We run 10 kV overhead lines and want to cut off a faulty branch at its pole instead of losing the whole line.
Please design an outdoor pole-mounted vacuum circuit breaker with its own instrument transformers; we expect to need 600 a year.

1. Duty: three phases, 50 Hz, 12 kV class, 630 A continuous. It must break 20 kA, carry that for 4 s and close onto 50 kA peak. Life: 10,000 operations.
2. Insulation: 42 kV for one minute and 75 kV lightning impulse.
3. Weather: −40 to +40 °C, rain and dust; enclosure IP54. No oil or gas to watch or refill.
4. Fixing: our cross-arm has four M12 bolts at 938 × 160 mm. Phases are 340 mm apart. The upper connections take 40 mm flat connectors with two M12 bolts 40 mm apart; the lower ones take M12 cable lugs. The earth connection is M12.
5. Each line connection must stand 500 N along the wire, 250 N sideways and 300 N downward.
6. No more than 750 mm from front to back, and no more than 130 kg, for the truck's crane.
7. The line is the only supply on the pole. It must power the breaker and give our separate controller 24 V DC at 1 A. After closing, it must be ready to close again within 10 s.
8. The controller opens and closes the breaker by short 24 V pulses of up to 8 A, and must be told its state.
9. Overcurrent in either outer phase must trip it even when the control supply is dead. We need 5 A signals for 200, 400 and 600 A. Trip settings must be reachable without opening the main enclosure.
10. On a dead line, a lineman with a hook stick must be able to prepare, close and open it, with no pull above 100 N. He must see its state from the ground.
11. Works cost: at most 2,500 euros.

# The design

**What the line and the lineman ask for**

Three loads govern. The contacts must stay shut at 50 kA peak, for which I allow 2,000 N a pole. A 500 N line pull acts about 520 mm above the pole's foot, so each foot sees 260 N m. And 75 kV impulse needs about 120 mm of air. The hook stick matters as much: closing must be just as fast by hand as by motor, so the energy has to be stored first.

**Dry poles on an earthed box**

One choice is a closed tank with the three interrupters inside. An interrupter 90 mm across with 120 mm of air on each side makes that tank 330 mm wide, and it still needs six bushings. Oil or gas would shrink it, but the brief excludes both.

So each interrupter is cast into its own epoxy pole, and the poles stand on a steel box 200 mm wide that holds the drive and the low-voltage parts. Sheds lengthen the wet path down each pole. Resin shrinks as it cures, so silicone covers the interrupter first, 2 mm thick at the side and 3 mm at the ends. Four M10 bolts hold each pole, in rows 90 mm apart; the line pull puts 260 / (2 × 0.09) = 1.4 kN on each loaded bolt.

**Copper from palm to palm**

Current runs through the top clamp, two 22 mm stems with their contacts, a foil link, a 20 mm rod and the lower clamp. The link is the narrowest place: 50 foils of 0.1 mm, 44 mm wide, make 220 mm², or 2.9 A/mm². The contacts are copper-chromium. Slotted cups behind them turn the current round the axis, and its field keeps the arc diffuse.

The contacts open 9 mm. After they touch, the drive goes on for 2 mm and squeezes a spring of about 208 N/mm to 10 mm below its free length, which gives 2,080 N. A nut under each pole sets this wipe.

**One spring for three poles**

A magnetic actuator in each pole has fewer parts. But on a dead line it has no current, and a hook stick can't throw it fast enough. Three of them with their electronics also work against the cost target. I choose one closing spring, charged by motor or by hand.

The spring pulls with about 620 N at rest and gains 28 N/mm over 40 mm, so it stores roughly 47 J. A cam lifts the output lever, and a drive bar swings a crank under each pole by 36°. The first pole stands only 83 mm from the lever, so a separate pair of links drives it. Two opening springs and the contact springs open the breaker against a bought shock absorber.

The charging torque peaks near 26 N m (1,400 N on a 20 mm crank, some 20° past square). The gears step down 8.07 to 1, so a 5 N m motor offers 40 N m before losses. At 60 rpm it turns the cam shaft the required 188° in 4.2 s. The hand lever drives the second gear stage through a one-way clutch. Its ring is 154 mm out, which leaves a level arm of 133 mm at the bottom of the stroke. With 1 N m for the return spring, it needs (26 / 3.67 + 1) / 0.133 = 61 N before friction, and 14 strokes.

**Three ways to trip**

A latch holds the output lever closed, and a half-round shaft holds the latch, so a small turn releases a large force. The hand rocker, the 24 V trip coil or either overcurrent coil can turn that shaft. Current transformers alone feed the overcurrent coils and their board. The board sits behind a small lid on the right end, where its settings can be reached.

**Room and weight for the transformers**

The two current transformers slide onto the lower terminal rods of the outer phases. Their 120 turns are tapped at thirds, for 200, 400 and 600 A.

A voltage transformer feeds the controls. Behind the lower terminals it would need 276 mm to the palm ends, 120 mm of air and 218 mm for its base. With 169 mm of hand levers and their nuts in front, that makes about 780 mm, which is too deep. On a bracket in front, the whole is 671 mm.

A second one would keep the supply alive from either side of the breaker. With its bracket it adds about 27 kg and takes the estimate of 113 kg to 140 kg, so there is one. Motor and controller draw 2.8 + 1 = 3.8 A, or 91 W, from a 350 W supply; the transformer gives 500 VA. The coils' 7 A pulses come from the controller.

**Making 600 a year**

- Box, levers and frame plates are laser-cut and, where needed, folded. Press tools would have only 600 boxes a year to pay for them. The frame plates' bearing seats are bored in one set-up.
- Pole insulators, at 1,800 of each kind a year, do justify moulds. They are pressure-gelled round brass nuts, with cores that draw out along the pole; the upper one's core is split, to get past the terminal rod.
- Copper terminals are forged with 2° of draft, then bored and slit, so that the clamps close on round copper.
- Cam, latches and half shafts are 42CrMo4, hardened where they rub.
- Motor, coils, clutches, bearings, buffer, switches and power supply are bought.

**Order of assembly**

The bracket's studs are welded tight into the empty shell, then the bulkhead, ends and rims; the box is then coated. The interrupters are brazed, cushioned and cast in, and the poles are completed and bolted on with their cranks. The current transformers slide onto their rods next. The drive is built, wired and tried between its two plates on the bench, and hung from five studs in the roof. The drive bar and hand shafts follow. The main springs are hooked on slack and drawn up by eye bolts, which also set the speeds. The terminals are then clamped on, the voltage transformer is mounted, and the bottom cover closes the box.

**Check against the brief**

1. Duty: contact force and continuous current are sized. Short-time current is missed: 20 kA for 4 s, 91 A/mm² in the foil link, heats it from 40 to about 290 °C, where IEC 60865-1 recommends 200 °C at most; it needs more foils, their number to be worked out. Sure closing is missed, as the drive stalls at a friction coefficient of 0.25. Breaking, making, short-time current, heating and life are to be tested.
2. Insulation: inside a pole, bare live metal comes within about 135 mm of earth, between the foil link's bolt and the nut under the insulating rod. Outside, the least is about 200 mm, at a lower clamp and the conduit beside it. Between phases the least is about 230 mm, under the voltage transformer's boots. Both voltages are to be tested.
3. Weather: no oil or gas to watch or refill, met. IP54 and operation at −40 °C are to be tested.
4. Slots at 938 × 160 mm, phases at 340 mm, M12 lug holes and earth thread: met. Upper palms, 40 mm wide with holes 40 mm apart: met. On B and C an M8 bolt keeps the lug of the voltage transformer's lead at the outer hole only until the line is connected; the lug then goes onto the line's M12 bolt there.
5. Line forces: the pull puts 1.4 kN on a bolt, and the sideways force adds 250 × 0.52 / (2 × 0.06) = 1.1 kN on the worst one; 300 N downward bends a lower rod to 300 × 185 / 785 = 71 N/mm², so its copper must be half-hard; the castings and the lower terminal rods are to be tested.
6. Depth 671 mm, met. Mass: the pieces add up to about 113 kg, under 130 kg; the first unit is to be weighed.
7. Supply: met by rating. Recharge 4.2 s by calculation, to be tested.
8. Closed and charged signals: met, by two contacts. Commands: missed in frost. The coils take 7 A at 20 °C, but 7 / 0.76 = 9.2 A at −40 °C, over the 8 A; they must be wound for 6.1 A at 20 °C, and their force worked out again.
9. Tripping without control supply, current ratios and access to the settings: provided; the trip values are to be tested. The 5 A signals are missed: the taps end on terminals inside the box. To be of use as signals, their current must leave it through shorting terminals and a cable gland, in series with the overcurrent board and coil, which would otherwise take a share of it. On the 200 A tap the coil needs 5 A × 3 ohm = 15 V of the 17 V the core is sized for; whether the rest carries the added burden has to be worked out.
10. Hand pull: about 60 N with the closing spring as drawn, plus friction and the drag of the motor, which turns along. The stronger spring adds to this; whether it stays within 100 N has to be worked out with the spring's size, and tested. The rocker's pull, for closing and opening, isn't worked out yet. Two pointers show the state; how well they read from the ground is to be tested.
11. Cost: not costed; that must be done against the 2,500 euros before release. The single drive, folded sheet and bought units serve it.

I accept none of these weak spots; all stay open:

- Closing depends on grease. I estimate 7 J to spare at a friction coefficient of 0.10 and under 3 J at 0.20; at 0.25 it stalls. Pivots and teeth get low-temperature MoS2 grease. A stall onto a fault could leave the contacts arcing, with the cam barring the trip. So the closing spring must close fully at 0.25 too, with energy to spare, as these losses are estimates; its size has to be worked out, and charging torque and hand pull will rise.
- The cam roller may see 4.2 kN against a rating of 4.5 kN. It must give way to one of higher rating, chosen for the load under the stronger spring; a larger roller also changes the cam's outline.
- The breaker can't trip until the cam has fallen clear, so a closure onto a fault runs to its end first. The delay has to be calculated and put to the buyer.
- With the supply side dead, motor and controller get no power. Hand operation and the overcurrent trip remain. The buyer must be asked whether the branch can be fed from its far end.

I have yet to draw the stronger spring, the new roller, the thicker link, the signals' way out and the rewound coils into the model that follows. All hold up its release: the first three for safety, the others because the brief asks for them.

design.py (build123d, millimetres) builds the pieces and their assembly, and ends with product, the parts list, where each made piece names the folder of its shop programs. Its other words: bodies: what moves as one, the first standing still; joins: how the copies of a body hold; joints: a tree, each at 0 in the pose drawn; stops: copies that meet at the end of a range; loops: pins that close a linkage; couples: gears, screws, belts and cables; followers: pushed along until they touch; springs: their two ends; order: each copy with the way it comes from, and how far; show: about six seconds of the product at work; stands: false if it is held, hung or bolted down; mounted: what a wall, door or bench holds; yearly: how many are made in a year; spec: the ratings, loads, sizes and flows of such a product; drives: what moves each axis; tools: tool points with their payload; harnesses: wires and cables with their ends, holds and runs, cut to length; fills: oil, gas, sand, potting or vacuum in a vessel, not drawn. Part 1 of 7:

FILE: design.py
"""Outdoor pole-mounted vacuum circuit breaker, 12 kV 630 A 20 kA, with two current transformers and a voltage transformer.

It stands closed, with its closing spring run down. Places in the mechanism are (x, z); its angles count anticlockwise from the front.
"""

import math
from functools import cache

from build123d import *


def polar(radius, angle, centre=(0, 0)):
    return (centre[0] + radius * math.cos(math.radians(angle)), centre[1] + radius * math.sin(math.radians(angle)))


def bearing(start, end):
    return math.degrees(math.atan2(end[1] - start[1], end[0] - start[0]))


def seen_from(centre, point, turn=0):
    """A point as the piece on that centre has it, once the piece has turned."""
    return polar(math.dist(centre, point), bearing(centre, point) - turn)


def corner_angle(a, b, opposite):
    return math.degrees(math.acos((a * a + b * b - opposite * opposite) / (2 * a * b)))


def aside(offset, radius):
    return math.degrees(math.asin(offset / radius))


def corners(x, y):
    return [(i * x, j * y) for i in (-1, 1) for j in (-1, 1)]


def beside_arm(hub, end, length, radius, pin):
    """The angle from a tapered arm's middle line to a pin at that radius which touches its flank."""
    return aside(hub + pin / 2, radius) - aside(hub - end, length)


# Ratings
RATED_KV, RATED_AMPS, RATED_HZ, FAULT_KA, CT_AMPS, CONTROL_VOLTS, MOTOR_AMPS = 12, 630, 50, 20, 5, 24, 2.8
CONTACT_GAP, CONTACT_FORCE, LINE_PULL, LINE_SWAY, LINE_WEIGHT = 9, 2000, 500, 250, 300
VACUUM_PULL = 170  # air and bellows draw an open interrupter shut; the opening springs hold each with a third more
CT_TURNS, VT_TURNS, VT_VOLTS, VT_VA = 120, (21000, 462), (10000, 220), 500

# Fits
RUN, PRESS, END_PLAY, EDGE = 0.05, 0.02, 0.2, 0.5
RACE = 0.01  # a ground journal under needles or a roller clutch is h6
STRETCH, BOOT_STRETCH = 0.025, 0.05  # silicone sleeves and boots are made so much under size
ROOT_R, RELIEF = 1, (3, 0.4, 0.8)  # inside corners of hardened pieces; a relief's length, depth and radius
FOAM_T, FOAM_GAP = 3, 2  # foam gaskets, free and squeezed
GASKET_STOPS, FOAM_GRIP = {4: (4.3, 7), 6: (6.4, 9)}, 0.3  # the rings that stop their covers, and stick in the foam
SEAL_DEPTH = 0.75  # of an O-ring's groove, in cords

# Box
BOX_L, BOX_W, BOX_TOP, BOX_LOW, WALL = 900, 200, 215, 35, 3
SKIRT_W, FLARE_TOP, FLARE_LOW = 220, 75, 61
END_T, END_PROUD, FOOT_L = 4, 2, 31
SLOT_L, SLOT_W, SLOT_OUT, SLOT_SPAN = 23, 13, 19, 160
END_X, INNER_X, ROOF = BOX_L / 2, BOX_L / 2 - END_T, BOX_TOP - WALL
FRONT, INNER_Y, SKIRT_Y = -BOX_W / 2, BOX_W / 2 - WALL, SKIRT_W / 2 - WALL
RIM_W, RIM_T, RIM_Z = 16, 6, 41
COVER_T = 2
COVER_Z = RIM_Z - FOAM_GAP - COVER_T
RIM_SCREWS = [140 * k for k in range(-3, 4)]
COVER_SCREWS = [(x, s * (SKIRT_Y - RIM_W / 2)) for s in (-1, 1) for x in RIM_SCREWS] + [(s * (INNER_X - RIM_W / 2), 0) for s in (-1, 1)]
VENT = (-400, 0)
LUG_W, LUG_H, LUG_T, LUG_HOLE, LUG_Y, LUG_FOOT = 30, 44, 4, 15, 92, 20
LUG_LABEL_D, LUG_LABEL_Y = 30, 54
HANDLE_D, HANDLE_W, HANDLE_DROP, HANDLE_BEND, HANDLE_Z = 10, 162, 96, 12, 161
KNUCKLE_D, KNUCKLE_BORE, KNUCKLE_L, KNUCKLE_Y = 14, 11, 31, 38
EARTH, EARTH_D, EARTH_L, TAG_T = (76, 48), 22, 20, 1  # (y, z) on the left end
TAG_D, TAG_L, TAG_SWING = 36, 28, 60  # the earth tag hangs clear of the cross-arm's bolt in the foot
BOND_STUD = (-472, -101)
PAD_W, PAD_H, PAD_T, PAD_X, PAD_Z, PAD_HOLES = 40, 120, 12, 424, 146, 70
WINDOW_W, WINDOW_H, WINDOW_Z = 46, 90, 126
LID_W, LID_H, LID_D, LID_T, LID_EAR = 70, 136, 23, 1.5, 16
LID_SCREW = LID_H / 2 + 9
HANDLE_LEAN = aside(FOAM_GAP + LID_D + (HANDLE_D - KNUCKLE_D) / 2, HANDLE_DROP)  # the right handle lies on the lid
LABEL_T = 0.8
END_LABEL, END_LABEL_SIZE = (16, 103), (116, 64)  # (y, z)
NAMEPLATE, NAMEPLATE_SIZE, NAMEPLATE_RIVETS = (286, 161), (118, 76), corners(53, 32)
STATE_PLATE, STATE_PLATE_SIZE, STATE_RIVETS = (-161, 92), (110, 30), [(-50, 0), (50, 0)]
POSITION_PLATE, POSITION_SIZE, POSITION_OUT, POSITION_T = (148, 165), (128, 66), 16, 1.5
POSITION_LABEL_SIZE, POSITION_RIVETS = (120, 64), corners(55, 27)
HAND_LABEL_SIZE, HAND_LABEL_RIVETS = (46, 29), [(-19, 0), (19, 0)]

# Poles; heights count from the top of the box
PITCH = 340
POLE_X = (-PITCH, 0, PITCH)
BASE_D, BASE_H, NECK_D, COLLAR_D, FLANGE_D, BODY_D, POLE_H = 154, 38, 89, 143, 136, 116, 475
COLLAR_LOW, JOINT_H, COLLAR_TOP, TERMINAL_H = 226, 236, 288, 250
SHED_PITCH, LOWER_SHED_H, UPPER_SHED_H = 22.5, 79, 320
LOWER_SHEDS, UPPER_SHEDS = (136, 127, 136, 127, 136), (142, 142, 151, 142, 151, 142, 151)
BASE_BOLTS = corners(30, 45)
COLLAR_BOLTS = [polar(60, -90 + 72 * k) for k in range(5)]
INSERTS = {4: (8, 12, 8), 6: (12, 16, 11), 8: (14, 24, 18), 10: (18, 28, 21), 12: (20, 28, 20)}  # thread: across, long, thread depth
BASE_SEAL, COLLAR_SEAL = (130, 3), (98, 2)
ROOM_D, SHAFT_ROOM_D, GUIDE_D, GUIDE_H, ROOF_HOLE = 93, 56, 70, 18, 40
TERMINAL_D, TERMINAL_IN, TERMINAL_OUT, TERMINAL_FLAT, TERMINAL_SCREW = 20, 15, 216, 4, 28
TERMINAL_KEY = (51, 62, 8)  # start, end and height of two flats in the casting
SLEEVE_OD, CLAMP_D, CLAMP_L, CLAMP_EARS, CLAMP_SCREW_DROP, CLAMP_SCREWS, SLIT = 26, 30, 32, 20, 22, (8, 24), 2
CLAMP_Y, SLEEVE_BORE = TERMINAL_OUT - CLAMP_L, TERMINAL_D * (1 - STRETCH)
PALM_W, PALM_T, PALM_HOLE, PALM_HOLES, PALM_GROOVES, PALM_GROOVE_PITCH = 40, 7, 13.5, (20, 60), 8, 4.5  # bar end 40
LOWER_PALM_L, LOWER_PALM_Z, TOP_PALM_L, TOP_PALM_TILT = 92, 10.5, 86, 17
BLOCK_W, BLOCK_L, BLOCK_H, BLOCK_Z, BLOCK_SCREW, STUD_D = 41, 62, 28, 479, (22, 14), 20
FORGE_DRAFT, FORGE_R, SPOT_FACE, CLAMP_THREAD, CLAMP_HOLE, LUG_BOLT_HOLE = 2, 2, 15, 6, 6.6, 13
BLOCK_EARS, BLOCK_HOLE, BLOCK_SPOT_FACE = 18, 9, 20
TOP_PARTING = BLOCK_H - PALM_T / math.cos(math.radians(TOP_PALM_TILT))
CAP_WALL, CAP_H, CAP_BOSS_D, CAP_BOSS_H, CAP_SWELL, CAP_SWELL_L = 2, 36, 31, 7, 4, 22

# Vacuum interrupter
BOTTLE_D, BOTTLE_BORE, BOTTLE_LOW, BOTTLE_H, END_CUP_H, END_CUP_T, END_CUP_HOLE, END_CUP_R = 90, 80, 310, 140, 10, 1.5, 30, 3
BOTTLE_TOP, CUSHION_T, CUSHION_END_T, SHIELD_T, SHIELD_SEAT = BOTTLE_LOW + BOTTLE_H, 2, 3, 1, 383
CONTACT_H, CONTACT_D, CONTACT_T, CUP_H, CUP_SLOTS, CUP_SPIGOT = 385, 48, 4, 18, 6, 14
CUP_FLOOR, CUP_WALL, CUP_SPIGOT_L, SUPPORT_D, SUPPORT_FLANGE_D, SUPPORT_FLANGE_T, SUPPORT_VENT = 4, 6, 6, 20, 28, 1.5, 2.5
CONTACT_RECESS, BELLOWS_PILOT = (SUPPORT_FLANGE_D + 0.2, 1), 3  # these centre contact and bellows while the braze is molten
CUP_SLOT_W, CUP_SLOT_SLOPE, CUP_SAW_D, CUP_SAW_OUT, CUP_SAW_DROP, CUP_SAW_AHEAD = 1.5, 24, 63, 36, 5, 5  # each slot overlaps the next
CUP_SAW_CUTS = [Rot(0, 0, 360 * k / CUP_SLOTS) * Pos(CUP_SAW_OUT, 0, CUP_H - CUP_SAW_DROP) * Rot(CUP_SLOT_SLOPE, 0, 0) * Pos(0, CUP_SAW_AHEAD, 0) for k in range(CUP_SLOTS)]
CUP_SLOT_MOUTH = aside(CUP_SAW_DROP / math.tan(math.radians(CUP_SLOT_SLOPE)), (CONTACT_D - CUP_WALL) / 2)
CONTACT_SLIT_W, CONTACT_SLIT_L = 2, 14
STEM_D, STEM_FLAT, STEM_LOW, STEM_COLLAR, STEM_TAPPED = 22, 9, 281, 4, 24
STEM_COLLAR_D, STEM_FLAT_L, STEM_GUIDE, STEM_GUIDE_T, STEM_GUIDE_IN = 38, 56, (58, 44), 8, 12  # the guide's flange is flatted
ROD_THREAD, STUD_THREAD_L, ROD_SCREWED_IN = 12, 29, 18
STUD_FLATS, ROD_HEXAGON, ROD_HEXAGON_H = 16, 32, 16
END_CUP_LINE = [(END_CUP_HOLE / 2, END_CUP_T / 2), ((BOTTLE_D - END_CUP_T) / 2, END_CUP_T / 2), ((BOTTLE_D - END_CUP_T) / 2, END_CUP_H)]  # middle lines, as (radius, z)
LEDGE, SHIELD_IN, SHIELD_OUT, SHIELD_CONE = 3, 33.5, BOTTLE_BORE / 2 - 1, SHIELD_T / math.sqrt(2) - 1  # the shield keeps more than the contact gap from all that is live
SHIELD_LOW = -32
VAPOUR_SHIELD_LINE = [(SHIELD_IN + 6, SHIELD_LOW - 4), (SHIELD_IN, SHIELD_LOW + 2), (SHIELD_OUT - LEDGE, SHIELD_CONE - LEDGE), (SHIELD_OUT, SHIELD_CONE), (SHIELD_OUT, 18), (SHIELD_IN, 34), (SHIELD_IN + 4.5, 34.5)]
BELLOWS_D, BELLOWS_BORE, BELLOWS_L = 42, 31, 44
SHIELD_CUP_LINE, SHIELD_R = [(BELLOWS_BORE / 2, SHIELD_T / 2), (23.5, SHIELD_T / 2), (23.5, 14)], 1.5
BELLOWS_LOW = BOTTLE_LOW + END_CUP_T
BELLOWS_TOP = BELLOWS_LOW + BELLOWS_L
WIPE, WIPE_SPARE, WIPE_TAKE_UP = 2, 1.5, 2.5  # the lower rod's slot leaves room to set the wipe, and to take up wear
WIPE_THREAD, WIPE_NUT_D, WIPE_NUT_H, WIPE_LOCK, WIPE_TAIL, WIPE_RELIEF = 10, 22, 7, 4, 12, (7.7, 3)
TOMMY_D, TOMMY_DEPTH, TOMMY_ANGLES = 3, 3.5, range(-108, 109, 72)  # blind holes in the wipe nut
FOILS, FOIL_T = 50, 0.1
BAND_W, BAND_T, BAND_TOP, BAND_BEND, BAND_HOLES = 44, FOILS * FOIL_T, 280, -17, (13, 30, 11)  # for the stud, to pass its washer, for the bolt
BAND_LOW = TERMINAL_H - TERMINAL_FLAT - BAND_T
BAND_EYE_W, BAND_EYE_L, BAND_FLARE, BAND_END = BAND_W + BAND_HOLES[1], 30, -31, 40  # it widens from within its bend, and so keeps its whole section round the large hole
STEM_CLAMP_D, STEM_CLAMP_H, STEM_TAPER = 40, 14, 0.1
ROD_D, ROD_LOW, ROD_TOP, ROD_RIBS, ROD_RIB_PITCH, ROD_RIB_D = 30, 97, 235, 5, 20, 44
PUSH_D, PUSH_LOW, PLUNGER_D, SPRING_SEAT, CONTACT_SPRING_L = 16, -37, 23, 35, 44
GUIDE_PLAY = 0.3  # off the spring sleeve, as its acetal guide shrinks in frost

# Coil springs: wire, outside, active coils, free length
CONTACT_SPRING, CLOSING_SPRING, OPENING_SPRING = (6, 32, 3.5, 54), (7, 38, 29, 252), (3.5, 26, 36, 166)
LEVER_SPRING, POINTER_SPRING, PAWL_SPRING = (1.2, 10, 44, 74), (0.9, 7, 28, 41), (0.7, 6.5, 26, 29)
LATCH_RETURN_SPRING, ROCKER_SPRING = (1.1, 8, 33, 50), (1.1, 9, 28, 46)

# Linkage under the poles; its pins, like all pivots and teeth of the mechanism, go in with low-temperature MoS2 grease
PIVOT_Z, PIVOT_D, PIN_D, PIN_HEAD = 135, 16, 10, 2
SWING, OVERSHOOT = 36, 5  # from the latch to the open stop, and to the one beyond
BAR_ARM, BAR_ANGLE, KNEE_ARM, KNEE_ANGLE, LINK_L = 60, (SWING - OVERSHOOT) / 2 - 90, 22, 76, 35
HUB_R, EYE_R, LINK_R = 17, 11, 9.5
BAR_T, BAR_H, BAR_BUSH_D, LEVER_T, LINK_T = 10, 20, 12, 6, 5
LEVER_Y = BAR_T / 2 + 0.5 + LEVER_T  # outer faces of the twin plates
LINK_Y = LEVER_Y + 0.5 + LINK_T
HUB_D, HUB_L = 22, 44
CHEEK_T, CHEEK_Y, CHEEK_W, CHEEK_REACH = 4, 26.5, 84, 57
BAR_PIN, KNEE = polar(BAR_ARM, BAR_ANGLE), polar(KNEE_ARM, KNEE_ANGLE)
BAR_Z = PIVOT_Z + BAR_PIN[1]
BAR_TRAVEL, BAR_BEYOND, CAM_ROOM = BAR_PIN[0] - polar(BAR_ARM, BAR_ANGLE - SWING)[0], polar(BAR_ARM, BAR_ANGLE + OVERSHOOT)[0] - BAR_PIN[0], 51
WRIST = KNEE[1] + math.sqrt(LINK_L**2 - KNEE[0] ** 2)
WRIST_H = PIVOT_Z + WRIST - BOX_TOP
STOP_R = 42
STOP_ANGLE = 90 + BAR_ANGLE + OVERSHOOT + beside_arm(HUB_R, EYE_R, BAR_ARM, STOP_R, PIN_D)
CRANK_STOPS = [polar(STOP_R, -90 + s * STOP_ANGLE) for s in (-1, 1)]
HORN_X, HORN_W, HORN_FOOT_W, HORN_PIN_Z = 228, 24, 34, 144
OPENING_Y, OPENING_Z, OPENING_ANCHOR_X, OPENING_PIN_X, OPENING_NECK = 27, 60, 141, 382, 7  # an opening spring lies on each side of the bar
BULKHEAD_X, BULKHEAD_T, BULKHEAD_LEG, WIRING_HOLE = 112, 8, 26, (76, 188)
COPE_Y, COPE_H = 63, 6  # the bulkhead's top corners clear the seal welds round the carrier studs
BUFFER_Z, BUFFER_STROKE, BUFFER_OUT = 122, 12.5, 20.5
BUFFER_X = HORN_X - HORN_W / 2 - BAR_TRAVEL + BUFFER_STROKE - 1 - BUFFER_OUT

# Spring mechanism
PLATE_T, FRONT_PLATE, REAR_PLATE = 4, -50, 36  # inner faces
FRONT_FACE, REAR_FACE = FRONT_PLATE - PLATE_T, REAR_PLATE + PLATE_T
PLATE_X, PLATE_Z, TAB_W = (-297, -48), (72, 203), 26
TAB_X, TAB_Y = (PLATE_X[0] + TAB_W / 2, PLATE_X[1] - TAB_W / 2), (-73, 66)
FLANGE_X = (-230, -140)  # the rear plate takes the closing spring, so its first tab is a flange with two studs
EAR_X, TAB_EDGE = -307, 10  # the front plate's first stud stands on an ear, so that a socket reaches its nut past the trip half shaft
FRONT_STUD_X, REAR_STUD_X = (EAR_X, TAB_X[1]), (*FLANGE_X, TAB_X[1])
FRAME_STUDS = [(x, y) for row, y in zip((FRONT_STUD_X, REAR_STUD_X), TAB_Y) for x in row]
LOOM_HOLE, LOOM_HOLE_Z, FRONT_LOOM_X, REAR_LOOM_X = 6, 79, (-110, -200), (-60, -125, -170, -280)  # for the ties that hold the wires under the plates' edges
AXLE_SPACER, LATCH_HUB_R = (17, 20), 13  # bore and outside of the tubes that place the latches and the output lever on their axles
PILLAR_D, PILLAR_SPIGOT, PILLARS, TIE_THREAD = 12, 10, [(-60, 100), (-60, 170)], (6, 16)
CAM_AXIS, OUTPUT_AXIS, LATCH_AXIS = (-190, PIVOT_Z), (-257, PIVOT_Z), (-272, 191)
MODULE, BACKLASH, GEAR_TEETH, PINION_TEETH, WHEEL_TEETH, MOTOR_TEETH = 1.5, 0.1, 66, 18, 44, 20
PINION_AXIS = polar(MODULE * (GEAR_TEETH + PINION_TEETH) / 2, 10, CAM_AXIS)
MOTOR_AXIS = polar(MODULE * (WHEEL_TEETH + MOTOR_TEETH) / 2, 50, PINION_AXIS)
MOTOR_SCREWS, HOLDER_SCREWS = [polar(16, 45 + 90 * k) for k in range(4)], [polar(17, 110 + 120 * k) for k in range(3)]
CHARGED, CAM_RISE, CAM_NOSE = 188, (180, 330), 340  # turns of the cam shaft from rest; charged, the flank already lies close to the roller
CAM_LASH, CAM_OVER = 2, 1  # turns of the output lever: from the cam's base circle to the open stop, and from the latch to the cam's crest
ROLLER_ARM, ROLLER_ANGLE, ROLLER_D, ROLLER_W, LATCH_ROLLER_D, LATCH_ROLLER_W = 40, 58, 19, 9.8, 19, 11.8  # RSTO6 and RNA22/6
ROLLER = polar(ROLLER_ARM, ROLLER_ANGLE, OUTPUT_AXIS)
KEYWAY_TOP, KEYWAY_W, GEAR_BORE = 13.8, 6.05, 23
CAM_SHAFT_D, CAM_SEAT_D, KEY_W, KEY_L, KEY_Y, KEY_FLOOR, CRANK_FLATS = 20, 22, 6, 25, -8.5, 7.5, 16
HALF_BUSH_D, PINION_BUSH_D, PINION_JOURNAL, HOLDER_D, MOTOR_SEAT_D = 12, 18, 12 - RACE, 24, 25.1
BEARING_D, BEARING_W, HOUSING_D, HOUSING_FLANGE = 42, 12, 50, 7  # 6004
BACKSTOP_D, BACKSTOP_W, BACKSTOP_SEAT_D, BACKSTOP_FLANGE_D, BACKSTOP_NOSE = 47, 14, 55, 73, 2  # CSK20
BACKSTOP_Y, BACKSTOP_SCREWS = REAR_PLATE - HOUSING_FLANGE - BACKSTOP_NOSE, [polar(32, 90 + 120 * k) for k in range(3)]
FLYWHEEL_R, CAM_SHAFT_IN = 51, 20  # the cam shaft goes in turned so far
ARM_T, CATCH_Y, GEAR_Y, GEAR_HUB_Y = 8, -14, (-41.5, -30.5), (-42.8, -22.5)
DOG_TURN, DOG_R, DOG_ROOT = 45, 21, 16
PAWL_PIVOT, PAWL_TAIL, PAWL_EYE, PAWL_POST = (17, 27), polar(44, 88), (28, 25), (36, -7)  # from the dog's face
PAWL_Y, PAWL_POST_D = CATCH_Y - ARM_T - 0.25, 4
LIFTER_D, LIFTER_T, LIFTER_LEAD = 38, 6, 10  # it throws the pawl out well past the spring's dead centre, just before the charged stop
LIFTER_AXIS = polar(63, DOG_TURN + bearing((0, 0), PAWL_TAIL) + CHARGED + LIFTER_LEAD, CAM_AXIS)
HALF_D, HALF_END_D, HALF_FLAT, HALF_TURN, HALF_NOTCH, PADDLE_PLAY = 12, 10, 3.5, 24, 132, 0.15
CATCH_R, CLOSE_BEARING, TAIL_R, TRIP_BEARING, HALF_OUT = 55, 100, 48, -105, 3
CLOSE_AXIS, TRIP_AXIS = polar(CATCH_R + HALF_OUT, CLOSE_BEARING, CAM_AXIS), polar(TAIL_R + HALF_OUT, TRIP_BEARING, LATCH_AXIS)
LATCH_Y, LATCH_LIFT, LATCH_DROP, HOOK_SLOPE, TAIL_SPAN, LATCH_PIN_ANGLE = 21, 12, 1.5, 6.5, 16, -8
LATCH_EYE, LATCH_RETURN_POST = (-213, 140), (-221, 81)
HOOK_PIN, FORK_R, FORK_W, FORK_DEPTH = 3, 3.5, 3, 6  # a small spring hooks on a pin across the forked end of its arm
PAWL_FORK_DEPTH, RETURN_FORK_DEPTH, FINGER_FORK_W = 3.5, 8, 2
INTERLOCK_Y, INTERLOCK_T, INTERLOCK_LIFT, INTERLOCK_FLAT = 25.2, 4, 5, 2
PADDLE_ARM, PADDLE_HUB, PADDLE_END, PADDLE_T, PADDLE_PIN = 26, 9, 6, 5, 6
POST_R, POST_ANGLE, POST_D = 18, 120, 5  # the pin that stops a paddle and takes its spring's other leg
CLOSE_PADDLE, TRIP_PADDLE, OVERCURRENT_ARMS, PADDLE_FLANK = 240, -HALF_TURN / 2, (0, -90), 7.6
CLOSE_PIN, TRIP_PIN = polar(PADDLE_ARM, CLOSE_PADDLE, CLOSE_AXIS), polar(PADDLE_ARM, TRIP_PADDLE, TRIP_AXIS)
HALF_SPRING, LATCH_SPRING = (1.4, 6.4, 4), (1.8, 11.5, 3)  # wire, mean radius, whole turns
COIL_L, COIL_W, COIL_H, COIL_AXIS, COIL_NOSE, COIL_HOLES, COIL_STROKE = 42, 28, 29, 15, 4, (11, 31), 11
COIL_TABS, COIL_TAB_OUT = [(-12, 10), (-12, 20)], 19  # (x, z) of its two 6.3 x 0.8 tabs, and how far they reach from its axis
FRONT_COIL_Y, FRONT_PADDLE_Y, REAR_PADDLE_Y, STOP_ARM_Y = FRONT_FACE - COIL_AXIS, -76, REAR_FACE + COIL_AXIS, 73.5
CRANK_R, CRANK_Y, CRANK_T, CRANK_PIN_D, SPRING_Y, SHEAVE_W, SHEAVE_GROOVE = 20, 53.5, 10, 14, 76, 12, 20
SHEAVE_D, NEEDLE_BORE, NEEDLE_D, NEEDLE_W = 24, 12, 16, 10  # HK1210
LIMIT_LOBE_R, LIMIT_RAMP_R, LIMIT_RAMP_OUT = 35.5, 18, 23.5  # the crank's lobe: its crest, and the round that leads up to it
ANCHOR = (BULKHEAD_X - 22, 112)  # where the spring's hook lies in the eye bolt
CRANK_ANGLE = bearing(CAM_AXIS, ANCHOR)
CRANK_PIN = polar(CRANK_R, CRANK_ANGLE, CAM_AXIS)
LIMIT_SWITCH, LIMIT_HOLES = (CAM_AXIS[0] - 13, CAM_AXIS[1] - 50), [(-11.1, 5.15), (11.1, -5.15)]
LIMIT_SLOT = (6.4, 3.4)  # the switch is set in these to change over 3 degrees before the charged stop
WHEEL_Y, WHEEL_HUB_Y, WHEEL_PIN_Y, CLUTCH_D, CLUTCH_L, HOLDER_L = (-73, -65), (-86, -55.2), -60, 18, 16, 26
WHEEL_HUB_D, WHEEL_CUP_D, MOTOR_HUB_R, MOTOR_PINION_Y, MOTOR_SET_Y = 24, 28, 11, (-73.5, -57), -60.5
LOBE_Y, LOBE_T, LOBE_R, FINGER_R, FINGER_TAIL_ANGLE, FINGER_POST, FINGER_PIN_TURN = -58, 6, 9, 6, 95, (-128, 195), 20
FINGER_TAIL = polar(16, FINGER_TAIL_ANGLE)

# Hand controls
SHAFT_D, SHAFT_COLLAR, SHAFT_FLATS, SHAFT_THREAD, SHAFT_SEAL = 12, 16, 9, 8, (9, 1.5)
SQUARE, SQUARE_D, SQUARE_COLLAR = 12, 16, 18  # under the rocker and the charging lever
BOSS_D, BOSS_H, BOSS_PILOT, BOSS_SCREWS = 40, 12, 18, [polar(14.5, 30 + 120 * k) for k in range(3)]
BOSS_FLOAT, BOSS_WASHER = 1, (3.2, 9, 1)  # the charging lever's boss finds its place on the shaft
FLAG_BOSS_D, FLAG_BOSS_THREAD = 25, 14
INNER_ARM_Y, WALL_STUD, BOSS_GASKET, BOSS_GAP = -87.5, 8, 1.5, 1.2
STRAP_W, STRAP_T, RING_R, RING_WIRE = 30, 3, 26.5, 5
ROCKER_AXIS, ROCKER_Y, ROCKER_TILT, ROCKER_ARM, ROCKER_JOGGLE, ROCKER_LABEL = (-304, 164), -140, -4, 120, (19, 39, 20), 66
ROCKER_CLOSE, ROCKER_TRIP, ROCKER_STOP_R = -9, 14, 34
ROCKER_TAIL, ROCKER_TAIL_ANGLE, ROCKER_SPRING_L = 40, 215, 60  # two springs pull the rocker to its middle
ROCKER_EYE = polar(ROCKER_TAIL, ROCKER_TAIL_ANGLE, ROCKER_AXIS)
ROCKER_POSTS = [polar(ROCKER_SPRING_L, ROCKER_TAIL_ANGLE + side, ROCKER_EYE) for side in (-90, 90)]
TRIP_FINGER = (lambda pin: bearing(ROCKER_AXIS, pin) - aside(PADDLE_PIN / 2, math.dist(ROCKER_AXIS, pin)) - ROCKER_TRIP)(polar(PADDLE_ARM, TRIP_PADDLE + HALF_TURN, TRIP_AXIS))
ROCKER_STOP_ANGLE = TRIP_FINGER + ROCKER_TRIP + aside(WALL_STUD / 2, ROCKER_STOP_R)
HAND_Y, HAND_ANGLE, HAND_ARM, HAND_LABEL, HAND_STROKE = -148, 20, 154, 85, 50
RETURN_ARM, RETURN_ANGLE, RETURN_STOP_R, RETURN_SPRING_L = 36, -65, 26, 90
RETURN_EYE = polar(RETURN_ARM, RETURN_ANGLE, PINION_AXIS)
RETURN_CLEAR = beside_arm(EYE_R, FORK_R, RETURN_ARM, RETURN_STOP_R, WALL_STUD)
WALL_STUDS = [
    polar(ROCKER_STOP_R, ROCKER_STOP_ANGLE, ROCKER_AXIS),
    polar(RETURN_STOP_R, RETURN_ANGLE + RETURN_CLEAR, PINION_AXIS),
    polar(RETURN_STOP_R, RETURN_ANGLE - HAND_STROKE - RETURN_CLEAR, PINION_AXIS),
]
RETURN_POST, RETURN_NECK, RETURN_FOOT = polar(RETURN_SPRING_L, 0, RETURN_EYE), 5, 14
FLAG_AXIS, FLAG_Y, FLAG_ANGLE, FLAG_L, FLAG_SWING, FLAG_SHAFT_D, FLAG_FLATS, FLAG_SEAL = (-170, 160), -119, -110, 64, 42, 8, 6, (5.5, 1.5)
FLAG_CLIP = -89
POINTER_AXIS, POINTER_Y, POINTER_ANGLE, POINTER_L, POINTER_T = (146, 102), -126, 75, 71, 2
POINTER_PIN, POINTER_LINK_T, SPACER_L = polar(BAR_ARM, POINTER_ANGLE, POINTER_AXIS), 3, 10
POINTER_LINK_Y = -BAR_T / 2 - SPACER_L
POINTER_ARM_Y = POINTER_LINK_Y - POINTER_LINK_T - SPACER_L

# Low-voltage parts
SOCKET, SOCKET_HOLE, SOCKET_FLANGE, SOCKET_T, SOCKET_CAP_OFF, SOCKET_SCREWS = (396, 156), 34, 52, 3, 7, corners(20, 20)
SWITCH_Y, SWITCH_PLATE_T, SWITCH_SLOT, SWITCH_SCREWS = 22, 3, 6, [(14, 14), (-14, -14)]
RAIL, RAIL_L, RAIL_H, RAIL_FOOT, RAIL_STUDS, TERMINALS, TERMINAL_PITCH = (235, 140), 175, 7.5, 5.5, (-75, 75), 18, 6.2
TERMINAL_SIZE, FUSE_TERMINAL_SIZE, RELAY_SIZE, END_CLAMP_SIZE = (47.7, 31.5, 33.4, 42), (57.8, 31.5, 45, 65), (90, 50, 60, 76), (45, 16, 30, 28)  # height, shoulder, nose, depth
RELAY_W, FUSED = 14, {5: "Motor fuse terminal-1", 7: "Closing fuse terminal-1", 18: "Controller fuse terminal-1"}
EARTHED = (1, 14)  # these terminals grip the rail with metal, and so earth the CTs' common ends
TIE_MOUNT_SIZE, TIE_MOUNT_H, RIM_TIES, ROOF_TIES, ROOF_TIE_Y = (20, 15), 4.5, (320, 175, 70), (-350, -209, -68, 73, 330), 84
SUPPLY, SUPPLY_SIZE, SUPPLY_CASE_L, SUPPLY_BASE_T, SUPPLY_HOLES = (259, 161), (220, 62, 31), 172, 2, corners(104, 25)
SUPPLY_BLOCK, SUPPLY_BLOCK_X, SUPPLY_PINS, INNER_EARTH = (12, 28, 16), 94, (-9.6, -3.2, 3.2, 9.6), (215, 104)
GROMMET, WEB_GROMMET, GLAND_HOLE, ROOF_GLAND, CABLE_D = (15, 20, 25), (8, 12, 16), 12.3, (250, -45), 6.1  # bore, hole, flange
BOARD_W, BOARD_H, BOARD_R, BOARD_T, BOARD_OFF, BOARD_HOLES = 90, 120, 3, 1.6, 20, corners(40, 55)

# Current transformers
CT_X, CT_D, CT_Y, CT_W, CT_STEP, CT_NOSE_D, CT_GROOVES = (-PITCH, PITCH), 164, 124, 62, 4, 44, (50, 66)
CT_STEM_Y, CT_STEM_D, CT_STEM_L, CT_SHED_DROP, CT_SHED_PITCH, CT_SHEDS = 6, 28, 228, 103, 16.5, (48, 50, 52, 54, 56, 58, 60, 42)
CT_COLLAR_D, CT_COLLAR_T, CT_BLEND = 50, 4, 3
CT_CORE, CT_WINDING_T = (76, 144, 36), 4  # bore, outside, width: 17 V on the lowest tap, where the overcurrent coil takes 15
CONDUIT_D, CONDUIT_WALL, CONDUIT_BEND, CONDUIT_Z, CONDUIT_IN, CONDUIT_SEAT, CT_BUNDLE = 15, 1.5, 24, 97, 82, 20, 9
CONDUIT_THREAD, CONDUIT_FLATS, CONDUIT_NUT_T = 22, 27, 3.5

# Voltage transformer; heights count from its underside
VT_X, VT_Y = 171, -272
CARRIER_W, CARRIER_H, CARRIER_T, CARRIER_OFF, CARRIER_Y, CARRIER_STUD_Y = 38, 22, 3, 43, (-386, 98), 77
DECK_W, DECK_L, DECK_T, DECK_Y, DECK_BOLTS = 222, 218, 4, -280, corners(91, 96)
SKID_W, SKID_H, SKID_T, WEB_T, WEB_HOLE_X = 42, 33, 2.5, (6, 3), 46  # the front web is thicker, for its thread
CARRIER_SPACER = (9, 14, CARRIER_H - CARRIER_T)  # bore, outside, length
DECK_Z, DECK_SPACER = BOX_TOP + CARRIER_H, (11, 15, SKID_H - SKID_T)  # bore, outside, length
VT_Z = DECK_Z + DECK_T + SKID_H
SKID_X, VT_BOLTS = (DECK_W - SKID_W) / 2, corners(87, 44)
VT_ROWS = [(126, 212, 152, 45), (148, 210, 149, 47), (172, 204, 134, 52), (191, 196, 106, 46), (206, 184, 72, 32), (216, 164, 28, 12)]  # height, length, depth, corner
BUSHING_FOOT, BUSHING_TILT, BUSHING_D, BUSHING_L, BUSHING_PITCH, BUSHING_SHEDS = (86, 220), 9, 57, 240, 29, (101, 130) * 4
BOOT_D, BOOT_LOW, BOOT_NUB_D, BOOT_TOP, SPOUT_H, BOOT_TURNS = 68, 208, 30, 267, 248, (-52, 25)
WAIST_W, WAIST_H, WAIST_TOP, SEAM_H, BUSHING_ROOT, BUSHING_BLEND = 124, 81, 94, 6, 60, 4
CHEST, CHEST_ROOM, CHEST_Z = (148, 76, 112), (120, 52, 22), 41  # wide, high, deep
CHEST_COVER, CHEST_SCREWS = (142, 70, 3), corners(65, 29)
LIMB_Z, CORE_WINDOW, CORE_BUILD, CORE_W, CORE_R = 126, (96, 62), 32, 60, 3
CORE_BAND_W, CORE_BAND_T, CORE_BUCKLE = 19, 0.3, (25, 2, 22)
CORE_EARTH_Z = 62
FORMER, SECONDARY, BARRIER, PRIMARY = (70, 73.8, 84), (74, 88, 84), (88, 96, 84), (96, 136, 68)  # bore, outside, length
FORMER_WINDOW = (CORE_W + 1, CORE_BUILD + 1)  # room for the core's halves to slide in
PRIMARY_ROD_D, PRIMARY_ROD_Z, FLAT_LEAD_W, FLAT_LEAD_T, SECONDARY_LEAD_Y = 8, 195, 3, 2, -40
SECONDARY_X, CORE_EARTH_X = (SECONDARY[2] + FLAT_LEAD_T) / 2, (CORE_WINDOW[0] + FLAT_LEAD_T) / 2 + CORE_BUILD + CORE_BAND_T
CHEST_FLOOR, CHEST_SILL, CHEST_ROW = CHEST_ROOM[2] - CHEST[2], CHEST_Z - CHEST_ROOM[1] / 2, 54
FUSE_D, FUSE_L, FUSE_CENTRES, FUSE_TAG_W, FUSE_TAG_T = 17.5, 26, 42, 12.7, 1  # BS 88-4
VT_TERMINALS = (-SECONDARY_X, SECONDARY_X, SECONDARY_X - FUSE_CENTRES)  # neutral, live, live behind the fuse
CHEST_GLAND, CHEST_GLAND_WALL, GLAND_FLATS, GLAND_THREAD_L = (-FUSE_CENTRES / 2, CHEST_FLOOR - 10), 7, 14, 10
LUG_X = (-185, VT_X)
LEAD_D, LEAD_LUG_T, LUG_SEAT, BUSHING_STUD = 10, 1.5, BUSHING_L + 4, 16
SHRINK_L = 40  # from a lug's eye to the end of the black sleeve that seals its crimp

# Standard parts
PITCHES = {3: 0.5, 4: 0.7, 5: 0.8, 6: 1, 8: 1.25, 10: 1.5, 12: 1.75}
TAP_DRILLS = {3: 2.5, 4: 3.3, 5: 4.2, 6: 5, 8: 6.8, 10: 8.5, 12: 10.2}
FINE_PITCH, PIN_NECK = 1.5, 0.6
HEXAGONS = {3: (5.5, 2, 2.4), 4: (7, 2.8, 3.2), 6: (10, 4, 5.2), 8: (13, 5.3, 6.8), 10: (16, 6.4, 8.4), 12: (18, 7.5, 10.8), 14: (21, 8.8, 12.8)}  # flats, head, nut
WASHERS = {3: (3.2, 7, 0.5), 6: (6.4, 12, 1.6), 8: (8.4, 16, 1.6), 10: (10.5, 20, 2), 12: (13, 24, 2.5)}
LARGE_WASHERS = {4: (4.3, 12, 1.6), 6: (6.4, 18, 1.6), 8: (8.4, 21, 4), 12: (13, 37, 3)}
SPRING_WASHERS = {8: (8.1, 14.8, 2), 10: (10.2, 18.1, 2.2), 12: (12.2, 21.1, 2.5)}
CONICAL_WASHERS = {6: (6.4, 14, 1.5), 8: (8.4, 18, 2), 10: (10.5, 23, 2.5), 12: (13, 29, 3)}
EYE_BOLTS = {8: (18, 9, 110), 10: (20, 12, 60)}  # across the eye, its thickness, length
STUD_FLANGES = {3: 4.5, 4: 5.5, 6: 7.5, 8: 9}
PAN_HEADS = {3: (5.6, 2.4), 4: (8, 3.1), 5: (9.5, 3.7), 6: (12, 4.6)}
DOME_NUTS = {6: (9.5, 12), 8: (12.3, 16)}
CLIPS = {8: (6, 12, 0.7), 10: (8, 16, 1), 12: (9, 18.5, 1.1), 16: (12, 23, 1.3)}  # shaft: groove, outside, thickness

UP, DOWN = (Align.CENTER, Align.CENTER, Align.MIN), (Align.CENTER, Align.CENTER, Align.MAX)


# Outlines and sections


def bent_line(points, closed=False):
    """A line through (x, y) or (x, y, corner radius)."""
    spots, edges = [], []
    for k, point in enumerate(points):
        here = Vector(point[:2])
        if len(point) == 2 or not point[2]:
            spots.append((here, None, here))
            continue
        back, ahead = ((Vector(points[(k + s) % len(points)][:2]) - here).normalized() for s in (-1, 1))
        half = math.radians(back.get_angle(ahead)) / 2
        reach = point[2] / math.tan(half)
        spots.append((here + back * reach, here + (back + ahead).normalized() * (point[2] / math.sin(half) - point[2]), here + ahead * reach))
    for k, (start, middle, end) in enumerate(spots):
        if middle is not None:
            edges.append(Edge.make_three_point_arc(start, middle, end))
        following = spots[(k + 1) % len(spots)][0]
        if (closed or k + 1 < len(spots)) and (following - end).length > 1e-6:
            edges.append(Edge.make_line(end, following))
    return Wire(edges)


def facing_up(wire):
    face = Face(wire)
    return face if face.normal_at().Z > 0 else -face


def outline(*points):
    return facing_up(bent_line(points, closed=True))


def section(*points):
    """Half of a round piece, as (radius, z) or (radius, z, corner radius)."""
    return Plane.XZ * outline(*points)


def steps(start, *lengths, bore=0, edge=EDGE):
    """The points of a turned piece that begins at start, from (diameter, where it ends); both ends are chamfered."""
    points, at = [], start
    for diameter, end in lengths:
        points += [(diameter / 2, at), (diameter / 2, end)]
        at = end
    if edge:
        first, last = points[0][0], points[-1][0]
        points = [(first - edge, start), (first, start + edge), *points[1:-1], (last, at - edge), (last - edge, at)]
    return [(bore / 2, start), *points, (bore / 2, at)]


def clip_groove(shaft, start, play=RUN):
    """Two steps: a running shaft as far as start, and the groove of its clip."""
    return (shaft - play, start), (CLIPS[shaft][0], start + CLIPS[shaft][2] + RUN)


def relief(radius, shoulder, way):
    """Two points of a ground journal that lies that way from its shoulder; the wheel runs out between them."""
    length, depth, corner = RELIEF
    return [(radius - depth, shoulder, corner), (radius, shoulder + way * length)][::way]


def folded(points, thickness, radius):
    """The section of a bent sheet about its middle line, with that inside radius."""
    spots, sides = [Vector(p) for p in points], ([], [])
    ways = [(b - a).normalized() for a, b in zip(spots, spots[1:])]
    for k, spot in enumerate(spots):
        before, after = ways[max(k - 1, 0)], ways[min(k, len(ways) - 1)]
        across = Vector(0, 0, 1).cross(before + after) * (thickness / 2 / (1 + before.dot(after)))
        turn = before.cross(after).Z
        for side, sign in zip(sides, (1, -1)):
            point = spot + across * sign
            side.append((point.X, point.Y, 0 if abs(turn) < 1e-9 else radius + thickness * (turn * sign < 0)))
    return outline(*sides[0], *sides[1][::-1])


def web(*discs):
    """The outline of a belt round discs (centre, radius), listed anticlockwise."""
    pairs = list(zip(discs, discs[1:] + discs[:1]))
    normals = [bearing(a[0], b[0]) - 90 + aside(a[1] - b[1], math.dist(a[0], b[0])) for a, b in pairs]
    edges = []
    for k, ((centre, radius), (next_centre, next_radius)) in enumerate(pairs):
        wrap = (normals[k] - normals[k - 1]) % 360
        edges.append(Edge.make_three_point_arc(*(polar(radius, normals[k - 1] + wrap * f, centre) for f in (0, 0.5, 1))))
        edges.append(Edge.make_line(polar(radius, normals[k], centre), polar(next_radius, normals[k], next_centre)))
    return facing_up(Wire(edges))


def arm(hub, end, at):
    return web(((0, 0), hub), (at, end))


def sheds(core, first, pitch, diameters, rise=5, tip=1.2):
    """The points of a run of rain sheds, from below."""
    points = []
    for k, diameter in enumerate(diameters):
        z = first + k * pitch
        points += [(core / 2, z - tip - 1, 2), (diameter / 2, z - tip, tip), (diameter / 2, z + tip, tip), (core / 2, z + rise, 3)]
    return points


def teeth(count):
    """An involute spur gear of 20 degrees, with a tooth on +x."""
    pitch = MODULE * count / 2
    base, root, tip = pitch * math.cos(math.radians(20)), pitch - 1.25 * MODULE, pitch + MODULE

    def unrolled(radius):
        slope = math.sqrt(max((radius / base) ** 2 - 1, 0))
        return slope - math.atan(slope)

    def flank(radius, k, side):
        return polar(radius, 360 * k / count + side * math.degrees(math.pi / (2 * count) - BACKLASH / (2 * pitch) + unrolled(pitch) - unrolled(radius)))

    low, edges = max(root, base), []
    for k in range(count):
        for side in (-1, 1):
            edges.append(Edge.make_three_point_arc(*(flank(r, k, side) for r in (low, pitch, tip))))
            if low > root:
                edges.append(Edge.make_line(flank(root, k, side), flank(low, k, side)))
        edges.append(Edge.make_three_point_arc(flank(tip, k, -1), flank(tip, k, 0), flank(tip, k, 1)))
        edges.append(Edge.make_line(flank(root, k, 1), flank(root, k + 1, -1)))
    return facing_up(Wire(edges))


def in_mesh(centre, turn, count, other_centre, other_count):
    """The turn at which the other gear meshes with the first."""
    line = bearing(centre, other_centre)
    return (line + 180 + 180 / other_count + (line - turn) * count / other_count) % (360 / other_count)


def flatted(diameter, across):
    with BuildSketch() as seat:
        Circle(diameter / 2)
        Rectangle(diameter, across, mode=Mode.INTERSECT)
    return seat.sketch


def dee(diameter, flat, turn=0):
    """A round with one flat, that far from its middle toward the turn."""
    with BuildSketch() as seat:
        Circle(diameter / 2)
        with Locations(polar(flat + diameter / 2, turn)):
            Rectangle(diameter, diameter, rotation=turn, mode=Mode.SUBTRACT)
    return seat.sketch


def keyed_bore():
    with BuildSketch() as bore:
        Circle(CAM_SEAT_D / 2)
        Rectangle(KEYWAY_TOP, KEYWAY_W, align=(Align.MAX, Align.CENTER))  # DIN 6885
    return bore.sketch


def drill(places, diameter, depth=None, plane=Plane.XY):
    """Holes square to a plane, through the piece or as deep as that to either side."""
    with Locations(*[plane.location * Pos(*place) for place in places]):
        Cylinder(diameter / 2, 2 * (depth or BOX_L), mode=Mode.SUBTRACT)


def tap_blind(thread, depth, place=Location()):
    """A tapped hole along the place's z; the drill goes two pitches deeper."""
    core, floor = TAP_DRILLS[thread] / 2, depth + 2 * PITCHES[thread]
    add(place * Solid.revolve(section((0, 0), (thread / 2, 0), (thread / 2, depth), (core, depth), (core, floor), (0, floor + 0.6 * core)), 360, Axis.Z), mode=Mode.SUBTRACT)


def mill_flat(start, end, height, turn, root=0):
    """A flat on a shaft that lies along y, that high above its axis toward the turn."""
    cutter = outline((height, start, root), (CAM_SEAT_D, start), (CAM_SEAT_D, end), (height, end, root))
    extrude(Rot(0, -turn, 0) * cutter, CAM_SEAT_D, both=True, mode=Mode.SUBTRACT)


def round_roots(plate, radius=2):
    """Fillets the sharp inside corners of a milled and hardened plate."""
    rim = plate.faces().sort_by(Axis.Z)[0].outer_wire().order_edges()
    turns = [((a % 1).cross(b % 0).Z, a @ 1) for a, b in zip(rim, rim[1:] + rim[:1])]
    way = sum((edge @ 0).cross(edge @ 0.5).Z + (edge @ 0.5).cross(edge @ 1).Z for edge in rim)
    roots = [edge for edge in plate.edges().filter_by(Axis.Z) if any(turn * way < 0 and abs(turn) > 0.01 and edge.distance_to(at) < 1e-4 for turn, at in turns)]
    fillet(roots, radius)


def fork_place(at, turn, thickness=ARM_T):
    """The middle of a fork's pin, with x toward its open end."""
    return Pos(*at, thickness / 2) * Rot(0, 0, turn)


def cut_fork(place, width=FORK_W, depth=FORK_DEPTH):
    """A slot for a spring's hook in the end of an arm, and the hole for the pin across it."""
    drill([(0, 0)], HOOK_PIN, plane=Plane(place))
    with Locations(place * Pos(-depth, 0)):
        Box(depth + 2 * FORK_R, 30, width, align=(Align.MIN, Align.CENTER, Align.CENTER), mode=Mode.SUBTRACT)

def round_bar(path, diameter, bore=0):
    """The section of a wire or tube at the start of its path."""
    start = Plane(path @ 0, z_dir=path % 0)
    return Face(Wire.make_circle(diameter / 2, start), [Wire.make_circle(bore / 2, start)] if bore else [])


def insert_points(thread):
    """The outside of a cast-in nut, with a waist for the resin to grip."""
    across, length, _ = INSERTS[thread]
    return steps(0, (across, length / 2), (across - 2, 3 * length / 4), (across, length), edge=0)[:-2] + [(across / 2, length, 1.5), (0, length)]


def seal_groove(seal, face, way):
    """The points of an O-ring's groove in a flat face, from the inside out."""
    middle, half, depth = (seal[0] + seal[1]) / 2, 0.7 * seal[1], SEAL_DEPTH * seal[1]
    return [(middle - half, face), (middle - half, face + way * depth), (middle + half, face + way * depth), (middle + half, face)]


def lever_angle(turn):
    """The cam's law: where it would have the output lever at that turn of the cam shaft. It rises fast, and slowly once the contacts meet."""
    done = min(max((turn - CAM_RISE[0]) / (CAM_RISE[1] - CAM_RISE[0]), 0), 1)
    return CAM_OVER - (CAM_LASH + SWING + CAM_OVER) * (1 - done) ** 3 * (1 + 3 * done)


# Places


def front(at, y, turn=0):
    """For a piece whose z points to the front, standing on the plane y."""
    return Location((at[0], y, at[1]), (90, 0, turn))


def rear(at, y, turn=0):
    return Location((at[0], y, at[1]), (-90, 0, -turn))


def axle(at, turn=0):
    """For a shaft that is drawn along y."""
    return Location((at[0], 0, at[1]), (0, -turn, 0))


def left(x, y, z):
    return Plane((x, y, z), x_dir=(0, -1, 0), z_dir=(-1, 0, 0)).location


def right(x, y, z):
    return Plane((x, y, z), x_dir=(0, 1, 0), z_dir=(1, 0, 0)).location


def under(x, y, z):
    return Location((x, y, z), (180, 0, 0))


def around(centre, places):
    return [(centre[0] + a, centre[1] + b) for a, b in places]


def crosswise(at, y, turn):
    """For a piece whose z lies in the plane y and points toward the turn."""
    return front(at, y, turn) * right(0, 0, 0)


def on_poles(height=0, places=((0, 0),)):
    return [Pos(x + a, b, BOX_TOP + height) for x in POLE_X for a, b in places]


def under_poles(height, places=((0, 0),)):
    return [place * under(0, 0, 0) for place in on_poles(height, places)]


def coil_seat(centre, paddle, way, radius):
    """Where the face of a release coil lies that pushes that way, so that its stroke ends with the paddle's."""
    ends = [seen_from((0, 0), polar(PADDLE_ARM, paddle + turn), way) for turn in (0, HALF_TURN)]
    along, across = ends[1][0] - radius - COIL_STROKE - COIL_NOSE, (ends[0][1] + ends[1][1]) / 2
    return polar(along, way, polar(across, way + 90, centre)), way


FRONT_COILS = [coil_seat(CLOSE_AXIS, CLOSE_PADDLE, 0, PADDLE_PIN / 2), coil_seat(TRIP_AXIS, TRIP_PADDLE, 90, PADDLE_PIN / 2)]  # close, trip
REAR_COILS = [coil_seat(TRIP_AXIS, TRIP_PADDLE + turn, 90 + turn, PADDLE_FLANK) for turn in OVERCURRENT_ARMS]  # overcurrent, outer phases
FRONT_COIL_SCREWS, REAR_COIL_SCREWS = ([polar(-back, way, face) for face, way in coils for back in COIL_HOLES] for coils in (FRONT_COILS, REAR_COILS))
CLOSE_POST, TRIP_POST = polar(POST_R, CLOSE_PADDLE + POST_ANGLE, CLOSE_AXIS), polar(POST_R, TRIP_PADDLE + POST_ANGLE, TRIP_AXIS)
LATCH_PIN, LATCH_POST = polar(PADDLE_ARM, LATCH_PIN_ANGLE, LATCH_AXIS), polar(POST_R, LATCH_PIN_ANGLE + 180, LATCH_AXIS)
FRAME_TIES = [*PILLARS, LIFTER_AXIS, LATCH_AXIS]
PAWL_AXIS, PAWL_SPRING_FROM, PAWL_SPRING_TO = around(CAM_AXIS, [seen_from((0, 0), p, -DOG_TURN) for p in (PAWL_PIVOT, PAWL_EYE, PAWL_POST)])
PINION_TURN = in_mesh(CAM_AXIS, DOG_TURN, GEAR_TEETH, PINION_AXIS, PINION_TEETH)
MOTOR_TURN = in_mesh(PINION_AXIS, PINION_TURN, WHEEL_TEETH, MOTOR_AXIS, MOTOR_TEETH)
MOTOR_SEAT = front(MOTOR_AXIS, FRONT_PLATE, 90)  # its tabs lie level, so that its wires leave sideways, above the closing spring's swing
FINGER_ANGLE = bearing(FLAG_AXIS, CAM_AXIS) + aside(LOBE_R + FINGER_R, math.dist(FLAG_AXIS, CAM_AXIS))
FINGER_EYE = around(FLAG_AXIS, [FINGER_TAIL])[0]
HORN_PIN, OPENING_ANCHOR, OPENING_PIN = (HORN_X, HORN_PIN_Z), (OPENING_ANCHOR_X, OPENING_Z), (OPENING_PIN_X, OPENING_Z)
OPENING_PLANES, LATCH_RETURN_Y = (-OPENING_Y, OPENING_Y), LATCH_Y - ARM_T / 2
BAR_PINS = [(x + BAR_PIN[0], BAR_Z) for x in (*POLE_X, OUTPUT_AXIS[0])]
CRANK_LINK_PINS, BAR_BUSHES = [BAR_PINS[0], BAR_PINS[3]], [*BAR_PINS[1:], HORN_PIN]
BUSHINGS = [Rot(0, 0, turn) * Pos(BUSHING_FOOT[0], 0, BUSHING_FOOT[1]) * Rot(0, BUSHING_TILT, 0) for turn in (180, 0)]
TOP_PALM = Pos(0, -BLOCK_L / 2, BLOCK_H) * Rot(-TOP_PALM_TILT, 0, 0)  # the root of its upper face
PIVOTS = [(x, PIVOT_Z) for x in POLE_X]
KNEES, WRISTS = around(KNEE, PIVOTS), around((0, WRIST), PIVOTS)
STOP_PINS = around(PIVOTS[1], CRANK_STOPS)
LEVER_PLANES, LINK_PLANES = (LEVER_T - LEVER_Y, LEVER_Y), (LINK_T - LINK_Y, LINK_Y)
BAR_PIN_HEADS = [*[rear(at, -LEVER_Y, 180) for at in BAR_PINS[1:3]], rear(HORN_PIN, POINTER_LINK_Y - POINTER_LINK_T, 180), front(POINTER_PIN, POINTER_LINK_Y)]
BEARING_SEAT, BACKSTOP_SEAT = front(CAM_AXIS, FRONT_PLATE + HOUSING_FLANGE), rear(CAM_AXIS, BACKSTOP_Y)
FRONT_COIL_SEATS, REAR_COIL_SEATS = [front(face, FRONT_FACE, way) for face, way in FRONT_COILS], [rear(face, REAR_FACE, way) for face, way in REAR_COILS]
HALF_SPRING_SEATS = [front(CLOSE_AXIS, FRONT_FACE - 3.5, CLOSE_PADDLE), front(TRIP_AXIS, STOP_ARM_Y - 4, TRIP_PADDLE)]
LATCH_SPRING_SEAT = front(LATCH_AXIS, REAR_PLATE - 1.5, LATCH_PIN_ANGLE)
PAWL_SPRING_Y, LEVER_SPRING_Y, FINGER_Y = PAWL_Y - ARM_T / 2, INNER_ARM_Y - ARM_T / 2, LOBE_Y - LOBE_T / 2
ROCKER_SPRING_PLANES = (LEVER_SPRING_Y - 0.6, LEVER_SPRING_Y + 0.6)  # their hooks lie side by side
LOBE_CLIP = LOBE_Y - LOBE_T - END_PLAY - CLIPS[10][2]
LATCH_PACK, HUB_PACK = (LATCH_Y - ARM_T, INTERLOCK_Y), (-HUB_L / 2, HUB_L / 2)  # what turns on each axle, between its spacers
TIE_ENDS = [way(at, y) for way, y in ((front, FRONT_FACE), (rear, REAR_FACE)) for at in FRAME_TIES]
LATCH_FORK, ROCKER_FORK = fork_place(seen_from(LATCH_AXIS, LATCH_EYE), -90), fork_place(seen_from(ROCKER_AXIS, ROCKER_EYE), ROCKER_TAIL_ANGLE)  # each on its own piece
PAWL_FORK, RETURN_FORK, FINGER_FORK = fork_place(PAWL_EYE, 0), fork_place((RETURN_ARM, 0), 0), fork_place(FINGER_TAIL, FINGER_TAIL_ANGLE, LOBE_T)
HOOK_PINS = [(LATCH_EYE, LATCH_RETURN_Y), (ROCKER_EYE, LEVER_SPRING_Y), (PAWL_SPRING_FROM, PAWL_SPRING_Y), (RETURN_EYE, LEVER_SPRING_Y)]
ARM_PINS = [(ROCKER_AXIS, LEVER_SPRING_Y, 90), (PINION_AXIS, LEVER_SPRING_Y, RETURN_ANGLE + 90), (POINTER_AXIS, POINTER_ARM_Y - BAR_T / 2, POINTER_ANGLE + 90)]
